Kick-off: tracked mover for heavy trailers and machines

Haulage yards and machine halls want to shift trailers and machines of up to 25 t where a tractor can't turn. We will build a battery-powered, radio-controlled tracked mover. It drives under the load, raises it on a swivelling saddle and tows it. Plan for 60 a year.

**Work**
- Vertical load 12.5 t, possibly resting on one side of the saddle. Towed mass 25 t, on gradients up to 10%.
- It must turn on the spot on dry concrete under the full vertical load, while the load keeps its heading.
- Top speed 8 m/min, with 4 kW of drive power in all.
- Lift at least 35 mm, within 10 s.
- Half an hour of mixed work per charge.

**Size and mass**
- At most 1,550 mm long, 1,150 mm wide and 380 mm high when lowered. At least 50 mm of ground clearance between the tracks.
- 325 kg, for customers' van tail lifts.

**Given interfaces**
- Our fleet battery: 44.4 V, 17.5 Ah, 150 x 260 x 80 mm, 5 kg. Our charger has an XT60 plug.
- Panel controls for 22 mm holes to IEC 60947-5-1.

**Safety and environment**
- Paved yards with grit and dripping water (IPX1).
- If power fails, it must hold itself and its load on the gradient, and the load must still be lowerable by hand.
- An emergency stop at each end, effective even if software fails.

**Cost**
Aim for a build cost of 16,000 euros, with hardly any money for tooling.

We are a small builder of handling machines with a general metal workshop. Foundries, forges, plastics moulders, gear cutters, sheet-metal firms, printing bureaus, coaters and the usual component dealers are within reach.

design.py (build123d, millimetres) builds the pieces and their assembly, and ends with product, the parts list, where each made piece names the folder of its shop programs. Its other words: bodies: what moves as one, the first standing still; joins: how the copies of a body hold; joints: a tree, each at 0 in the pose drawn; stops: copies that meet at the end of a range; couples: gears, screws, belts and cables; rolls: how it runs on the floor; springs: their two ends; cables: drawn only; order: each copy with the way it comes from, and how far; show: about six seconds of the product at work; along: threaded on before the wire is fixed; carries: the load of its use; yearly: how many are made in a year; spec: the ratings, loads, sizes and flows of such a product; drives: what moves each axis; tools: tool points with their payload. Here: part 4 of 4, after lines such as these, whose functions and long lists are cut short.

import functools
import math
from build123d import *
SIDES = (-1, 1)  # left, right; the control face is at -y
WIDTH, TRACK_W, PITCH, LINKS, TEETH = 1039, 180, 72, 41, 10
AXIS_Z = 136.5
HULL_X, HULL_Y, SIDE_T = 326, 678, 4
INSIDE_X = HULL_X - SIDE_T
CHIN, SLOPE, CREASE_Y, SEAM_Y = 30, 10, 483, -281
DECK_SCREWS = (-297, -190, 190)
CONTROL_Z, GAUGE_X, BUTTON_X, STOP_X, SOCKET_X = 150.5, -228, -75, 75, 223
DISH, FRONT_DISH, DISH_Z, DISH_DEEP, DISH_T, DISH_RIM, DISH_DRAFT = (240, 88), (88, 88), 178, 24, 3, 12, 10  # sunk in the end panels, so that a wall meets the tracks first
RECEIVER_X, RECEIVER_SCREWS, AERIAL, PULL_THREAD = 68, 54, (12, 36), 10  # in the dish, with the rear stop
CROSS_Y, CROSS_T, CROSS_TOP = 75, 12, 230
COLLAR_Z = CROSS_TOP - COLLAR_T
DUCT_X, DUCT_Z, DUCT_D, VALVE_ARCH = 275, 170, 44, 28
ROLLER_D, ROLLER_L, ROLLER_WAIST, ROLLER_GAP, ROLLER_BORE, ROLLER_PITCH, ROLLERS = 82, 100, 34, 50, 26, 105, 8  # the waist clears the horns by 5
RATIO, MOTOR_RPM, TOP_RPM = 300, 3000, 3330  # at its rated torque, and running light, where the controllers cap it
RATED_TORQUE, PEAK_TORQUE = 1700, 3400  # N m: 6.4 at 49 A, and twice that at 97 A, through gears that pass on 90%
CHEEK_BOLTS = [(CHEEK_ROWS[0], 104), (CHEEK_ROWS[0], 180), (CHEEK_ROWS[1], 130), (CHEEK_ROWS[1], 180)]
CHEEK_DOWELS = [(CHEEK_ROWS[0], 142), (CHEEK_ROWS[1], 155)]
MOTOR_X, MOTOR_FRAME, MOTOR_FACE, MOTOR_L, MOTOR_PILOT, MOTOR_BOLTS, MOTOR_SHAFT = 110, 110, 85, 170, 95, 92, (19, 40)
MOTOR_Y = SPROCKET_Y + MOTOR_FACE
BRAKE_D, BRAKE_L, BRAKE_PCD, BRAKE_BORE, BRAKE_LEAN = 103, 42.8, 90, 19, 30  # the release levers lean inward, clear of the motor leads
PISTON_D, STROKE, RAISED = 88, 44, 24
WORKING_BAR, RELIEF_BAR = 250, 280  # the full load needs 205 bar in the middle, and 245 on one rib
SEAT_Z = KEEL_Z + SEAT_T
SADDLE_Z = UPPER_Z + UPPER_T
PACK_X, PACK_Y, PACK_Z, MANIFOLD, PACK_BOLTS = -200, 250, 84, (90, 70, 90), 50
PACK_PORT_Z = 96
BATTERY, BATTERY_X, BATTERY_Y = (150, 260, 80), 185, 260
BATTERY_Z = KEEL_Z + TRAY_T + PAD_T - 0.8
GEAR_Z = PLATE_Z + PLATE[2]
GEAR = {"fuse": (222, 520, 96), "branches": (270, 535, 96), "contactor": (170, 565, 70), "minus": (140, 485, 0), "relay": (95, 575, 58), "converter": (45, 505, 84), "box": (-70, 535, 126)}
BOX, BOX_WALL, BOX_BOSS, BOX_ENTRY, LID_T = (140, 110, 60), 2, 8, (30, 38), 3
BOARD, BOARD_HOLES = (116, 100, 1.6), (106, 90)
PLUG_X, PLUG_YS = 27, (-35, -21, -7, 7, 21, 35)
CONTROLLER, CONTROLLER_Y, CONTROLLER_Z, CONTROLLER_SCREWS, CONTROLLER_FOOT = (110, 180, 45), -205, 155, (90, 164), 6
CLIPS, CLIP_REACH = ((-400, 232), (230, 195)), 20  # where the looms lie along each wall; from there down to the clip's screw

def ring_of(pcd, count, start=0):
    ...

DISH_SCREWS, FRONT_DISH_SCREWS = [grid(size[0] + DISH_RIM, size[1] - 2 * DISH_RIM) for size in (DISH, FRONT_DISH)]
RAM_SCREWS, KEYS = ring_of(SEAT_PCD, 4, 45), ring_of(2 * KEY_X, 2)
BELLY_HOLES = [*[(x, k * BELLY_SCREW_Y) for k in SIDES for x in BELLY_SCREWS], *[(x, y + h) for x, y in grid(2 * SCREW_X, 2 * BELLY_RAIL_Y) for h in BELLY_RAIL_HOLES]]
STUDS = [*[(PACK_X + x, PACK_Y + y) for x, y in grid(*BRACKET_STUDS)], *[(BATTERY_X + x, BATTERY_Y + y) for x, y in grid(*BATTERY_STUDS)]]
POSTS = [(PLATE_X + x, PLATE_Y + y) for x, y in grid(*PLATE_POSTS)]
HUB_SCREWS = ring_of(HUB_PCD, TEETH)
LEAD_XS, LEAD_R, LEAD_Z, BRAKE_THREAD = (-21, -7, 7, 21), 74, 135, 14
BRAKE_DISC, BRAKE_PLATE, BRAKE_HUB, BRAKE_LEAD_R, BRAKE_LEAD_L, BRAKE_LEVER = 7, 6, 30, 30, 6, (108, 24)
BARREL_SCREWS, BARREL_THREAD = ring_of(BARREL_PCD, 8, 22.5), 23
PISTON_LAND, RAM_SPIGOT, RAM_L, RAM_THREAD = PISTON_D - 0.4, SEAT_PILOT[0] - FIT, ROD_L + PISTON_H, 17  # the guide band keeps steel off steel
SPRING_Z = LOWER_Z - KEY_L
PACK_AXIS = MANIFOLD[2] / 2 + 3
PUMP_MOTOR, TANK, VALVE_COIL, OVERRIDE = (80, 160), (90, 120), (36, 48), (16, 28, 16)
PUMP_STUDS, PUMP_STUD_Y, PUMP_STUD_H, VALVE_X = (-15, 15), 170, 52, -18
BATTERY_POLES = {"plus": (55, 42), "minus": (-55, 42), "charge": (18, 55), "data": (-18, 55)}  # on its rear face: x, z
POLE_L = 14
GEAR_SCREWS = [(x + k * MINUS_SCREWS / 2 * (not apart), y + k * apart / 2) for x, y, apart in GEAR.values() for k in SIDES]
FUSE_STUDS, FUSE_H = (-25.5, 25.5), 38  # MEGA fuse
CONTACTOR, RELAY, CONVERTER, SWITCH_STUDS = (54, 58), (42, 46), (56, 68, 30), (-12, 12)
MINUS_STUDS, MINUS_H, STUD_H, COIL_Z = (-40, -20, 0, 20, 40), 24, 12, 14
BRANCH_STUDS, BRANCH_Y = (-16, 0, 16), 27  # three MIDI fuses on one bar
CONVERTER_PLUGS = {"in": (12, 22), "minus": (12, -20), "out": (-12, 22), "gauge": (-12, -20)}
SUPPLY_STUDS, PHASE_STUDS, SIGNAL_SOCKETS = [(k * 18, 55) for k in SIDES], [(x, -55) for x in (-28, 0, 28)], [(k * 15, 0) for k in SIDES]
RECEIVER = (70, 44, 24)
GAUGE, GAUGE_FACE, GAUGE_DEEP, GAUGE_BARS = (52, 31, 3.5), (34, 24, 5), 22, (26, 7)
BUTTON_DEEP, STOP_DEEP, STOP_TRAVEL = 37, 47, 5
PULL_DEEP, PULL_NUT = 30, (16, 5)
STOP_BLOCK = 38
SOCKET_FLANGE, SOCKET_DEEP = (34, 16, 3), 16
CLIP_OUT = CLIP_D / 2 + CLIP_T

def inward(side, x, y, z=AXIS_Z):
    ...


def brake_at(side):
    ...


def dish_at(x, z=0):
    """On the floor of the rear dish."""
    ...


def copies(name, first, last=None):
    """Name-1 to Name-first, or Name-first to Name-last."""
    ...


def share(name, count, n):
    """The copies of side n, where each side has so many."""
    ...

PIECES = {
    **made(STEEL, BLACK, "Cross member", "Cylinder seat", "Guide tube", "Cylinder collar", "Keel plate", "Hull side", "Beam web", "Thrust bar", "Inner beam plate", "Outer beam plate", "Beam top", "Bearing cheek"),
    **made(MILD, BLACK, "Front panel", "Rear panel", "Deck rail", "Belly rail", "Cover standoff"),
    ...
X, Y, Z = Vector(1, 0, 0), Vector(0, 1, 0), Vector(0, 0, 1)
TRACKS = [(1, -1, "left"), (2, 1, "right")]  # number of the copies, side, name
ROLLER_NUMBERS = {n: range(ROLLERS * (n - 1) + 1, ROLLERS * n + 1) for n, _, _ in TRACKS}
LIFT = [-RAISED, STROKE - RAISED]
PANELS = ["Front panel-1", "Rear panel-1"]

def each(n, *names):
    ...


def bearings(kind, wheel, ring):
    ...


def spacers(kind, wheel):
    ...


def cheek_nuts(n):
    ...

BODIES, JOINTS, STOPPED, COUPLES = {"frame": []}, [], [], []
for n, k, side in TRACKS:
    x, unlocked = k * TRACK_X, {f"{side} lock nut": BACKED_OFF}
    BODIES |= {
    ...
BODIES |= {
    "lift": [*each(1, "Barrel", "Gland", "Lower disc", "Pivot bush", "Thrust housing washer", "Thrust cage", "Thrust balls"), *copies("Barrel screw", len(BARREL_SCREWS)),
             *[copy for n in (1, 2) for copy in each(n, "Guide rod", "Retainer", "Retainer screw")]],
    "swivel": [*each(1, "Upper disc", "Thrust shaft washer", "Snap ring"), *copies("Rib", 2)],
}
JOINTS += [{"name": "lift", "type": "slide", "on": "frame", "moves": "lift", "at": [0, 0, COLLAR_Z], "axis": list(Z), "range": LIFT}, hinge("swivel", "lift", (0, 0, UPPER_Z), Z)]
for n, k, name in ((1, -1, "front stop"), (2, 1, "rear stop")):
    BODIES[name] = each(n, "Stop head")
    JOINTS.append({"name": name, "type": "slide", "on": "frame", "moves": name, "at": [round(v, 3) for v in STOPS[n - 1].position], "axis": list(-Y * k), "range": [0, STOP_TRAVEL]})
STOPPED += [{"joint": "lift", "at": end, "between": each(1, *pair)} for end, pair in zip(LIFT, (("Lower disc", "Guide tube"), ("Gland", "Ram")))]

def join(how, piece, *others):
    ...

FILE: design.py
# Every screw in a tapped hole is set in medium threadlocker, which is not listed as glue
JOINS = [
    *[j for n in (1, 2) for j in join("weld", f"Cross member-{n}", "Cylinder seat-1", *copies("Cylinder collar", 2), *copies("Keel plate", 2), *copies("Hull side", 2), *copies("Inner beam plate", 2), *copies("Outer beam plate", 2))],
    *join("press", "Belly plate-1", *copies("Stud", len(STUDS)), *copies("Plate post", len(POSTS))), *join("press", "Electrics plate-1", *copies("Clinch nut", len(GEAR_SCREWS))),
    *[j for n, panel in enumerate(PANELS, 1) for j in join("weld", panel, *share("Deck nut", 4, n), *share("Belly nut", 3, n))],
    *join("weld", "Deck cover-1", "Seam strip-1"), *join("glue", "Front panel-1", "End gasket-1"), *join("glue", "Rear panel-1", "End gasket-2"),
    *join("glue", "Battery tray-1", "Battery pad-1"), *join("snap", "Control box-1", *copies("Box grommet", 2)),
    *join("snap", "Cross member-1", "Duct grommet-1", "Duct grommet-3"), *join("snap", "Cross member-2", "Duct grommet-2", "Duct grommet-4"),
    *join("snap", "Ram-1", "Piston band-1", "Piston seal-1"), *join("snap", "Guide tube-1", *copies("Rod band", 2), "Wiper-1"),
    *join("weld", "Guide tube-1", "Cylinder seat-1", *copies("Cylinder collar", 2)),
    *join("press", "Lower disc-1", "Pivot bush-1"), *join("glue", "Lower disc-1", "Thrust housing washer-1"), *join("glue", "Upper disc-1", "Thrust shaft washer-1"),
    *join("weld", "Upper disc-1", *copies("Rib", 2)), *join("snap", "Upper disc-1", "Snap ring-1"),
]
for n, _, _ in TRACKS:
    JOINS += [
        *join("weld", f"Hull side-{n}", *PANELS, f"Cylinder collar-{n}", f"Keel plate-{n}", f"Deck rail-{n}", *share("Belly rail", 2, n), *share("Beam web", 2, n)),
        *join("weld", f"Inner beam plate-{n}", f"Beam top-{n}", *share("Beam web", 2, n), *share("Weld nut", ROLLERS, n)),
        *join("weld", f"Outer beam plate-{n}", f"Beam top-{n}", *share("Beam web", 2, n), *share("Cover standoff", 4, n), *cheek_nuts(n)),
        *join("press", f"Outer beam plate-{n}", *share("Cheek dowel", 2, n)),
        *join("weld", f"Beam top-{n}", *share("Strip nut", 3, n)), *join("weld", f"Beam web-{2 * n}", f"Thrust bar-{n}"), *join("weld", "Cylinder seat-1", f"Keel plate-{n}"),
        *join("glue", f"Deck rail-{n}", f"Side gasket-{n}"), *join("weld", f"Fork yoke-{n}", *share("Fork leg", 2, n)),
        *[j for r in ROLLER_NUMBERS[n] for j in join("press", f"Roller-{r}", *bearings("Wheel", r, "outer"))],
        *join("press", f"Idler hub-{n}", *bearings("Idler", n, "outer")),
        *join("press", f"Sprocket shaft-{n}", *each(n, "Drive bearing inner", "End bearing inner")), *join("press", f"Bearing housing-{n}", f"Shaft seal-{n}"),
        *join("snap", f"Sprocket shaft-{n}", *each(n, "Shaft circlip", "End circlip"), f"Shaft circlip-{n + 2}"),
        *join("snap", f"Bearing housing-{n}", f"Housing circlip-{n}"), *join("snap", f"Tension screw-{n}", f"Tension circlip-{n}"),
    ]


def put(names, *moves, **more):
    """A step of the assembly; the moves lead from the piece's place outward."""
    step = {"put": [names] if isinstance(names, str) else names, **more}
    if len(moves) == 1:
        step |= {"from": [round(v, 4) for v in moves[0].normalized()], "travel": round(moves[0].length, 1)}
    elif moves:
        step["path"] = [[round(v, 2) for v in move] for move in moves]
    return step


def group(name, steps, *moves):
    """Built aside, then put in."""
    return [{"group": name, "steps": steps}, put(f"@{name}", *moves)]


def wheel_steps(kind, number, wheel, axle, out):
    inner, outer = bearings(kind, number, "inner"), bearings(kind, number, "outer")
    return [put(wheel), put([inner[0], outer[0]], -out * 30), put(axle, out * 110), put([inner[1], outer[1]], out * 30),
            *[put(spacer, out * k * 10) for spacer, k in zip(spacers(kind, number), SIDES)]]


ORDER = [put("Cross member-1"), *group("seat", [put("Cylinder seat-1"), put("Guide tube-1", Z * 20)], Y * 20),  # welded on a plug in the pilot hole
         put(copies("Keel plate", 2), Y * 20), put(copies("Cylinder collar", 2), Z * 40), put("Cross member-2", Y * 20),
         *[put(f"Hull side-{n}", X * k * 180) for n, k, _ in TRACKS],
         *[step for (n, k, _), panel in zip(TRACKS, PANELS) for step in group(f"end {n}", [put(panel), put(share("Deck nut", 4, n), -Z * 10), put(share("Belly nut", 3, n), Z * 10)], Y * k * 70)],
         put(copies("Deck rail", 2), Z * 20), put(copies("Belly rail", 4), -Z * 20)]
for n, k, side in TRACKS:
    out = X * k
    ORDER += [
        put(share("Beam web", 2, n), out * 20),
        *group(f"{side} inner plate", [put(f"Inner beam plate-{n}"), put(share("Weld nut", ROLLERS, n), -out * 10)], out * 140),
        *group(f"{side} outer plate", [put(f"Outer beam plate-{n}"), put(share("Cover standoff", 4, n), out * 10), put(cheek_nuts(n), -out * 10)], out * 30),
        put(f"Thrust bar-{n}", Z * 100),
        *group(f"{side} beam top", [put(f"Beam top-{n}"), put(share("Strip nut", 3, n), -Z * 10)], Z * 100),
    ]
ORDER += [
    put(copies("Duct grommet", 4), Y * 20),
    put("Rod band-1", Z * 120), put("Rod band-2", Z * 40), put("Wiper-1", Z * 12),
    *group("cylinder", [put("Barrel-1"), *group("ram", [put("Ram-1"), put("Piston seal-1", Z * 20), put("Piston band-1", -Z * 95), put("Ram O-ring-1", -Z * 10)], -Z * 80), put("Gland-1", -Z * 60)], Z * 180),
    put(copies("Ram screw", len(RAM_SCREWS)), -Z * 45), put("Burst valve-1", Y * 45, Z * 200), put("Hose end-1", Y * 15, Z * 200),
    *group("lower disc", [put("Lower disc-1"), put("Pivot bush-1", Z * 25), put(copies("Guide rod", 2), -Z * 40)], Z * 185), put(copies("Barrel screw", len(BARREL_SCREWS)), Z * 50),
    put(copies("Return spring", 2), -Z * 170), put(copies("Retainer", 2), -Z * 50), put(copies("Retainer screw", 2), -Z * 90),
    put("Thrust housing washer-1", Z * 30), put(each(1, "Thrust cage", "Thrust balls"), Z * 30),
    *group("turntable", [put("Upper disc-1"), put(copies("Rib", 2), Z * 10), put("Thrust shaft washer-1", -Z * 60), put("Snap ring-1", -Z * 12)], Z * 55),
    *group("belly", [put("Belly plate-1"), put(copies("Stud", len(STUDS)), -Z * 20), put(copies("Plate post", len(POSTS)), -Z * 15)], -Z * 50),
    put(copies("Belly screw", len(BELLY_HOLES)), -Z * 30),
]
for n, k, side in TRACKS:
    out = X * k
    for r in ROLLER_NUMBERS[n]:
        ORDER += group(f"roller {r}", wheel_steps("Wheel", r, f"Roller-{r}", f"Roller axle-{r}", out), -Z * 90)
    ORDER += [
        put(share("Roller bolt", ROLLERS, n), out * 140), put(f"Slide strip-{n}", Z * 20), *[put(share(name, 3, n), Z * 50) for name in ("Strip sleeve", "Strip washer", "Strip screw")],
        *group(f"{side} drive", [put(each(n, "Reducer case", "Reducer output", "Reducer input")), put(each(n, "Motor stator", "Motor rotor"), Y * 50), put(share("Motor screw", 4, n), Y * 190),
                                 put(each(n, "Brake body", "Brake disc"), Y * 30), put(share("Brake screw", 3, n), Y * 65)], Z * 230),
        *group(f"{side} shaft", [put(f"Bearing housing-{n}"), put(f"Shaft seal-{n}", out * 15), put(each(n, "Drive bearing inner", "Drive bearing outer"), -out * 40), put(f"Housing circlip-{n}", -out * 15),
                                 put(f"Sprocket shaft-{n}", out * 160), put(f"Shaft circlip-{n}", -out * 110)], out * 290),
        put(share("Housing screw", 8, n), out * 180),
        *group(f"{side} sprocket", [put(f"Sprocket hub-{n}"), put(f"Sprocket-{n}", out * 30), put(share("Sprocket screw", len(HUB_SCREWS), n), out * 45)], out * 130),
        put(f"Shaft circlip-{n + 2}", out * 60), put(each(n, "End bearing inner", "End bearing outer"), out * 40), put(f"End circlip-{n}", out * 10),
        *group(f"{side} cheek", [put(f"Bearing cheek-{n}"), put(f"Bearing cup-{n}", -out * 20), put(share("Cup screw", 4, n), out * 30)], out * 50),
        put(share("Cheek dowel", len(CHEEK_DOWELS), n), out * 40), put(share("Cheek bolt", len(CHEEK_BOLTS), n), out * 40),
        *group(f"{side} tensioner", [put(f"Tension screw-{n}"), put(f"Lock nut-{n}", Y * 45)], Y * 320),
        put(f"Tension circlip-{n}", -Y * 45, out * 100),
        *group(f"{side} fork", [put(f"Fork yoke-{n}"), put(share("Fork leg", 2, n), Y * 30)], Y * 240),
        *group(f"{side} idler", [*wheel_steps("Idler", n, f"Idler hub-{n}", f"Idler axle-{n}", out), put(f"Idler-{n}", out * 60), put(share("Idler screw", 6, n), out * 40)], Y * 170),
        put(f"Slide block-{2 * n}", out * 30), put(f"Slide block-{2 * n - 1}", -out * 15, Z * 170), put(f"Idler bolt-{n}", out * 150),
        put(f"Idler washer-{n}", -out * 24, Z * 170), put(f"Idler nut-{n}", -out * 22, Z * 170),
        put(each(n, "Track", "Track cores"), in_place="wound"),  # endless: hooked over the sprocket and levered over the drawn-back idler
    ]
ORDER += [
    *group("pack", [put("Power pack-1"), put("Pack bracket-1", -Z * 10), put(copies("Pack screw", 2), -Z * 30)], Z * 230),
    put("Hose end-2", X * 15, Z * 200), put("Hose-1", in_place="threaded"),  # the hose comes with both ends crimped on
    put("Battery tray-1", Z * 230), put("Battery pad-1", Z * 230), put("Battery-1", Z * 230), put(copies("Battery strap", 2), Z * 230), put(copies("Stud nut", len(STUDS)), Z * 230),
    *group("electrics", [put("Electrics plate-1"), put(copies("Clinch nut", len(GEAR_SCREWS)), -Z * 5),
                         put(each(1, "Fuse", "Branch fuses", "Contactor", "Minus bar", "Pump relay", "Converter", "Control box"), Z * 10), put(copies("Gear screw", len(GEAR_SCREWS)), Z * 80),
                         *[put(f"Box grommet-{n}", X * k * 8) for n, k, _ in TRACKS], put("Control board-1", Z * 60), put(copies("Board screw", 4), Z * 70),
                         put("Control lid-1", Z * 10), put(copies("Lid screw", 4), Z * 15)], Z * 220),
    put(copies("Plate screw", len(POSTS)), Z * 230),
    *[step for n, k, _ in TRACKS for step in (put(f"Controller-{n}", -X * k * 30, Z * 200), put(share("Controller screw", 4, n), -X * k * 65, Z * 200),
                                              put(share("Cable clip", 2, n), -X * k * 25, Z * 130), put(share("Clip screw", 2, n), -X * k * 40, Z * 130))],
    *group("dish", [put("Rear dish-1"), put("Receiver-1", -Y * 40), put(copies("Receiver screw", 2), Y * 40), put("Lowering knob-1", Y * 60), put("Knob nut-1", -Y * 35),
                    put(each(2, "Stop collar", "Stop head"), Y * 45), put("Stop nut-2", -Y * 20), put("Stop contacts-2", -Y * 10)], Y * 80),
    put(copies("Dish screw", len(DISH_SCREWS)), Y * 15),
    put(each(1, "Gauge", "Gauge bars"), -Y * 30), put(copies("Gauge screw", 2), -Y * 15),
    put("Power button-1", -Y * 45), put("Button nut-1", Y * 40, Z * 160),
    *group("front dish", [put("Front dish-1"), put(each(1, "Stop collar", "Stop head"), -Y * 45), put("Stop nut-1", Y * 20), put("Stop contacts-1", Y * 10)], -Y * 80),
    put(share("Dish screw", len(FRONT_DISH_SCREWS), 2), -Y * 15),
    put("Charge socket-1", -Y * 25), put(copies("Socket screw", 2), -Y * 12), put("Socket cap-1", -Y * 12),
    put([*copies("Side gasket", 2), *copies("End gasket", 2)], Z * 40),
    *group("deck", [put("Deck cover-1"), put("Seam strip-1", -Z * 30)], Z * 150), put("Front cover-1", Z * 70), put(copies("Deck screw", 2 * len(DECK_SCREWS)), Z * 15),
    *[put(copies("Deck screw", 3 + 4 * n, 6 + 4 * n), (Z + Y * k * math.tan(math.radians(SLOPE))) * 50) for n, k, _ in TRACKS],
    *[step for n, k, _ in TRACKS for step in (put(f"Side cover-{n}", X * k * 30), put(share("Side screw", 4, n), X * k * 25))],
]

# Supply rails
#   44.4 V, 150 A: battery - fuse - contactor - branch fuses (25 mm2); from there 70 A to each controller and 40 A to the pump relay (10 mm2); back by the minus bar
#   44.4 V, 5 A: the fuse's tap - power button - converter and gauge
#   24 V, 5 A: converter - control board; one contact of each stop button in series to the coil of each of the board's two force-guided relays
#   24 V, 3.2 A, through the contacts of both relays: the coils of both brakes, contactor, pump relay and lowering valve, and the controllers' safe-torque-off inputs.
#     A stop so closes the brakes and cuts the drives without software, even while the load drives the motors; the board won't start again if a relay or the contactor sticks
#   5 V, 0.2 A: the board's regulator - processor and receiver
#   50.4 V, 7 A: charge socket - the battery's protection board, which blocks driving by its data line
# Loads (a thin cable has a core for each pin of its plug)
#   each motor (49 A, 97 A peak): three phases and a Hall cable from its controller; each controller: a signal cable from the board
#   pump motor (30 A, 42 A at the relief valve): from the pump relay, back to the minus bar
#   each brake (1 A), contactor, pump relay, lowering valve, front stop, rear stop, receiver, battery data: one cable each to a plug of the board
# Without current, the knob in the rear dish lets the load down by a pull cable, and the brakes are released by their levers under the front cover
CABLE_BEND, PULL_BEND = 3.3, 10  # radius, in diameters
LOOM_X, BOX_AT, BOARD_TOP = INSIDE_X - CLIP_OUT, Vector(*GEAR["box"][:2], GEAR_Z), BOX_BOSS + 2 + BOARD[2]


def cable(d, colour, *corners, bend=CABLE_BEND):
    """Straight runs from corner to corner, with a bend at each."""
    points = [Vector(corner) for corner in corners]
    ways = [(b - a).normalized() for a, b in zip(points, points[1:])]
    through = [(points[0], ways[0])]
    for p, a, b in zip(points[1:], ways, ways[1:]):
        back = bend * d * math.tan(math.radians(a.get_angle(b)) / 2)
        through += [(p - a * back, a), (p + b * back, b)]
    return {"d": d, "finish": f"{colour} plastic", "through": [["frame", [round(v, 1) for v in p], [round(v, 3) for v in way]] for p, way in [*through, (points[-1], ways[-1])]]}


def terminal(unit, x, y, z):
    return Vector(GEAR[unit][0] + x, GEAR[unit][1] + y, GEAR_Z + z)


def pole(name):
    return Vector(BATTERY_X + BATTERY_POLES[name][0], BATTERY_Y + BATTERY[1] / 2 + POLE_L, BATTERY_Z + BATTERY_POLES[name][1])


def controller_point(k, place):
    return (inward(k, INSIDE_X, CONTROLLER_Y, CONTROLLER_Z) * Pos(*place, CONTROLLER[2] + STUD_H)).position


def at_height(p, z):
    return Vector(p.X, p.Y, z)


def loom(k, lane):
    """Forward along a wall, through the rear clip and both grommets."""
    (y, z), shift = CLIPS[1], Vector(lane[0], 0, lane[1])
    return [Vector(p) + shift for p in ((k * LOOM_X, y + 150, z), (k * LOOM_X, y - 35, z), (k * DUCT_X, CROSS_Y + 40, DUCT_Z), (k * DUCT_X, -CROSS_Y - 34, DUCT_Z))]


def front_loom(k, lane, past=90):
    """On, over the controller and through the front clip."""
    (y, z), shift = CLIPS[0], Vector(lane[0], 0, lane[1])
    return [*loom(k, lane), *[Vector(p) + shift for p in ((k * DUCT_X, -CROSS_Y - 45, z), (k * LOOM_X, y + 150, z), (k * LOOM_X, y - past, z))]]


def from_plug(k, row):
    """From a plug of the board, out through the grommet on its side."""
    plug = BOX_AT + Vector(k * PLUG_X, PLUG_YS[row], BOARD_TOP)
    dy, dz = ((-8, 0), (-4, 7), (-2.5, -4), (2.5, -4), (4, 7), (8, 0))[row]
    return [plug, at_height(plug, GEAR_Z + BOX_ENTRY[1] + dz), *[BOX_AT + Vector(k * (BOX[0] / 2 + x), dy, BOX_ENTRY[1] + dz) for x in (-14, 19)]]


def behind(x, deep, z=0):
    """On a device of the control face."""
    return Vector(x, deep - HULL_Y, CONTROL_Z + z)


def down_to(p, deep):
    return [Vector(p.X, deep - HULL_Y, 226), Vector(p.X, deep - HULL_Y, p.Z), p]


LANES = [(0, 0), *ring_of(16, 6)]
FUSED, SWITCHED = terminal("fuse", 0, FUSE_STUDS[1], FUSE_H), terminal("contactor", SWITCH_STUDS[0], 0, CONTACTOR[1] + STUD_H)
BRANCH_FEED, BRANCHES = terminal("branches", 0, BRANCH_Y, FUSE_H), [terminal("branches", x, -BRANCH_Y, FUSE_H) for x in BRANCH_STUDS]
MINUS = [terminal("minus", x, 0, MINUS_H + STUD_H) for x in MINUS_STUDS]
RELAY_STUDS = [terminal("relay", x, 0, RELAY[1] + STUD_H) for x in SWITCH_STUDS]
PUMP = [Vector(PACK_X + x, PACK_Y + PUMP_STUD_Y, PACK_Z + PACK_AXIS + PUMP_STUD_H) for x in PUMP_STUDS]
PLUG = {name: terminal("converter", x, y, CONVERTER[2] + 6) for name, (x, y) in CONVERTER_PLUGS.items()}
COIL = {unit: terminal(unit, -d / 2 - 5, 0, h - COIL_Z) for unit, (d, h) in (("contactor", CONTACTOR), ("relay", RELAY))}
VALVE_PLUG = Vector(PACK_X + VALVE_X, PACK_Y + VALVE_COIL[0] / 2 + 10, PACK_Z + MANIFOLD[2] + VALVE_COIL[1] - 14)
VALVE_PULL = Vector(PACK_X + VALVE_X, PACK_Y + OVERRIDE[1] / 2, PACK_Z + MANIFOLD[2] + VALVE_COIL[1] + OVERRIDE[2] / 2)
RECEIVER_PLUG, KNOB_END = dish_at(RECEIVER_X, -DISH_T - RECEIVER[2] / 2).position + Z * (RECEIVER[1] / 2 + 5), dish_at(0, -PULL_DEEP).position
REAR_STOP, FRONT_STOP = dish_at(-STOP_X, -STOP_DEEP).position, behind(0, DISH_DEEP + 24, DISH_Z - CONTROL_Z + STOP_BLOCK / 2)
BUTTON_TAGS = [behind(BUTTON_X + k * 5.5, BUTTON_DEEP - 2, 1.4) for k in SIDES]

CABLES = [
    cable(10, "red", pole("plus"), terminal("fuse", 0, FUSE_STUDS[0] - 4, FUSE_H - 4)),
    cable(10, "black", pole("minus"), MINUS[2] - Y * 3 - Z * 4),
    cable(10, "red", FUSED - X * 3, FUSED + Vector(-14, 9, 32), terminal("contactor", SWITCH_STUDS[1] + 4, -1, CONTACTOR[1] + STUD_H - 2)),
    cable(10, "red", SWITCHED, at_height(SWITCHED, 190), at_height(BRANCH_FEED, 190), BRANCH_FEED),
    cable(7, "red", BRANCHES[0], at_height(BRANCHES[0], 208), at_height(RELAY_STUDS[1], 208), RELAY_STUDS[1]),
    cable(7, "red", RELAY_STUDS[0], at_height(RELAY_STUDS[0], PUMP[1].Z - 3), PUMP[1] + X * 3 - Z * 3),
    cable(7, "black", MINUS[0], at_height(MINUS[0], PUMP[0].Z - 14), PUMP[0] + Vector(0, 70, -3), PUMP[0] + Y * 3 - Z * 3),
    cable(4, "red", FUSED + X * 3, at_height(FUSED + X * 3, 222), *front_loom(1, LANES[1]), at_height(BUTTON_TAGS[1], 226), BUTTON_TAGS[1]),
    cable(4, "orange", PLUG["in"], at_height(PLUG["in"], 225), *front_loom(1, LANES[2]), at_height(BUTTON_TAGS[0], 240), BUTTON_TAGS[0]),
    cable(4, "black", PLUG["minus"], at_height(PLUG["minus"], 135), MINUS[1] + Vector(-25, -14, 24), MINUS[1] + Z * 24, MINUS[1]),
    cable(4, "grey", PLUG["gauge"], at_height(PLUG["gauge"], 147), (-262, 465, 147), *front_loom(-1, LANES[3]), *down_to(behind(GAUGE_X, GAUGE_DEEP), 38)),
    cable(6, "red", pole("charge"), pole("charge") + Y * 25, at_height(pole("charge") + Y * 25, 200), *front_loom(1, LANES[3], 30), *down_to(behind(SOCKET_X, SOCKET_DEEP), 38)),
    cable(4, "red", *from_plug(1, 0), PLUG["out"] - X * 6 - Z * 2),
    cable(4, "grey", *from_plug(1, 1), (20, 520, 155), (20, 445, 155), at_height(pole("data") + Y * 40, 155), pole("data") + Y * 40, pole("data")),
    cable(4, "grey", *from_plug(1, 2), (60, 540, 122), COIL["contactor"] + Vector(-15, -32, 0), COIL["contactor"] - X * 15, COIL["contactor"]),
    cable(4, "grey", *from_plug(1, 3), COIL["relay"] - X * 35, COIL["relay"]),
    cable(4, "yellow", *from_plug(1, 4), (40, 550, 150), REAR_STOP - Y * 22, REAR_STOP),
    cable(4, "grey", *from_plug(1, 5), (24, 562, 150), RECEIVER_PLUG + Vector(45, -40, 24), RECEIVER_PLUG + Z * 24, RECEIVER_PLUG),
    cable(4, "grey", *from_plug(-1, 0), VALVE_PLUG + Vector(-25, 200, 0), VALVE_PLUG + Y * 60, VALVE_PLUG),
    cable(4, "yellow", *from_plug(-1, 1), (-250, 500, 170), *front_loom(-1, LANES[2]), at_height(FRONT_STOP, 247), FRONT_STOP),
    cable(5, "black", KNOB_END, KNOB_END - Y * 55, VALVE_PULL + Y * 200, VALVE_PULL, bend=PULL_BEND),
]
for n, k, _ in TRACKS:
    brake_lead = (brake_at(k) * Pos(-BRAKE_LEAD_R, 0, BRAKE_L + BRAKE_LEAD_L)).position
    leads = [Vector(k * (MOTOR_X + x), MOTOR_Y + LEAD_Z, AXIS_Z + LEAD_R) for x in reversed(LEAD_XS)]
    signal, hall = [controller_point(k, place) for place in SIGNAL_SOCKETS]
    for lead, ahead, place in zip(leads, (32, 48, 64), PHASE_STUDS[::k]):
        CABLES.append(cable(7, "orange", lead, lead + Y * ahead, controller_point(k, place) - X * k * 45, controller_point(k, place)))
    for colour, start, high, lane, place in (("red", BRANCHES[n], 200 - 10 * n, LANES[5 * (k < 0)], SUPPLY_STUDS[1]), ("black", MINUS[2 + n], 150 + 10 * n, LANES[2 + 2 * n], SUPPLY_STUDS[0])):
        stud = controller_point(k, place)
        way = [stud + X * 70, stud] if k < 0 else [stud + Vector(2, 3, 0)]
        CABLES.append(cable(7, colour, start, at_height(start, high), *loom(1, lane), *way))
    CABLES += [
        cable(5, "grey", leads[3], leads[3] + Y * 95, hall - X * k * 45, hall),
        cable(4, "grey", *from_plug(-1, 3 + n), (-285, 535 + 15 * n, 135), *loom(-1, LANES[n - 1]), (-230, -125, 135 - 10 * n), brake_lead + Y * 50, brake_lead),
        cable(4, "grey", *from_plug(-1, 1 + n), (-272, 490 + 20 * n, 150), *loom(-1, LANES[4 + n]), (-225, -125, 140 + 12 * n), signal - X * k * 45, signal),
    ]

TRACK_SPEED = TOP_RPM * 6 / RATIO  # degrees a second: 8 m/min
LIFT_LOAD, NEWTONS_PER_BAR = 123000, math.pi * PISTON_D**2 / 40

product = {
    "name": "Tracked mover",
    "yearly": 60,
    "pieces": PIECES,
    "bodies": BODIES,
    "joins": JOINS,
    "joints": JOINTS,
    "stops": STOPPED,
    "couples": COUPLES,
    "drives": [
        # 25 t on 10% asks 1550 N m; turning on the spot under 12.5 t asks up to 3300 on dry concrete, which the peak gives for the 6 s of a quarter turn
        *[{"joint": f"{side} sprocket", "by": each(n, "Motor stator", "Motor rotor"), "rated": RATED_TORQUE, "peak": PEAK_TORQUE, "speed": round(TRACK_SPEED, 1), "brake": True} for n, _, side in TRACKS],
        {"joint": "lift", "by": ["Barrel-1", "Ram-1"], "rated": round(WORKING_BAR * NEWTONS_PER_BAR), "peak": round(RELIEF_BAR * NEWTONS_PER_BAR), "speed": 6.8,
         "brake": True},  # not a brake but the pack's check valve holds it
    ],
    "tools": [{"on": "Upper disc-1", "at": [0, 0, SADDLE_Z], "payload_kg": 12500}],
    "rolls": {"along": list(Y), "wheels": [[f"{side} sprocket", f"Sprocket-{n}"] for n, _, side in TRACKS]},
    "springs": [{"copy": f"Return spring-{n}", "from": ["frame", [x, 0, COLLAR_Z]], "to": ["lift", [x, 0, SPRING_Z]]} for n, (x, _) in enumerate(KEYS, 1)],
    "cables": CABLES,
    "order": ORDER,
    "show": [
        {"move": {"lift": LIFT[0]}, "seconds": 0.8},
        {"move": {"roll": 500}, "seconds": 1.4},
        {"move": {"lift": LIFT[1]}, "seconds": 1.2},
        {"move": {"roll": -300, "swivel": 60}, "seconds": 1.8},
        {"move": {"lift": 0, "swivel": 0, "roll": 0}, "seconds": 1},
    ],
    "carries": [{"on": ["Upper disc-1"], "newtons": LIFT_LOAD}],
    # The length is that over the tracks. The watts are the motors' rating; the half hour is at a mean 35 A
    "spec": {"size": [1389, WIDTH, 342 + RAISED], "grams": 325000, "volts": 44.4, "watts": 4000, "run_hours": 0.5, "ip": 1,
             "loads": [{"in": "Barrel-1", "bar": RELIEF_BAR}],
             "flows": [{"of": "oil", "bar": RELIEF_BAR, "in": [PACK_X + MANIFOLD[0] / 2, PACK_Y, PACK_PORT_Z], "out": [0, 0, SEAT_Z + RAM_L + 1], "bore": 4}]},
}
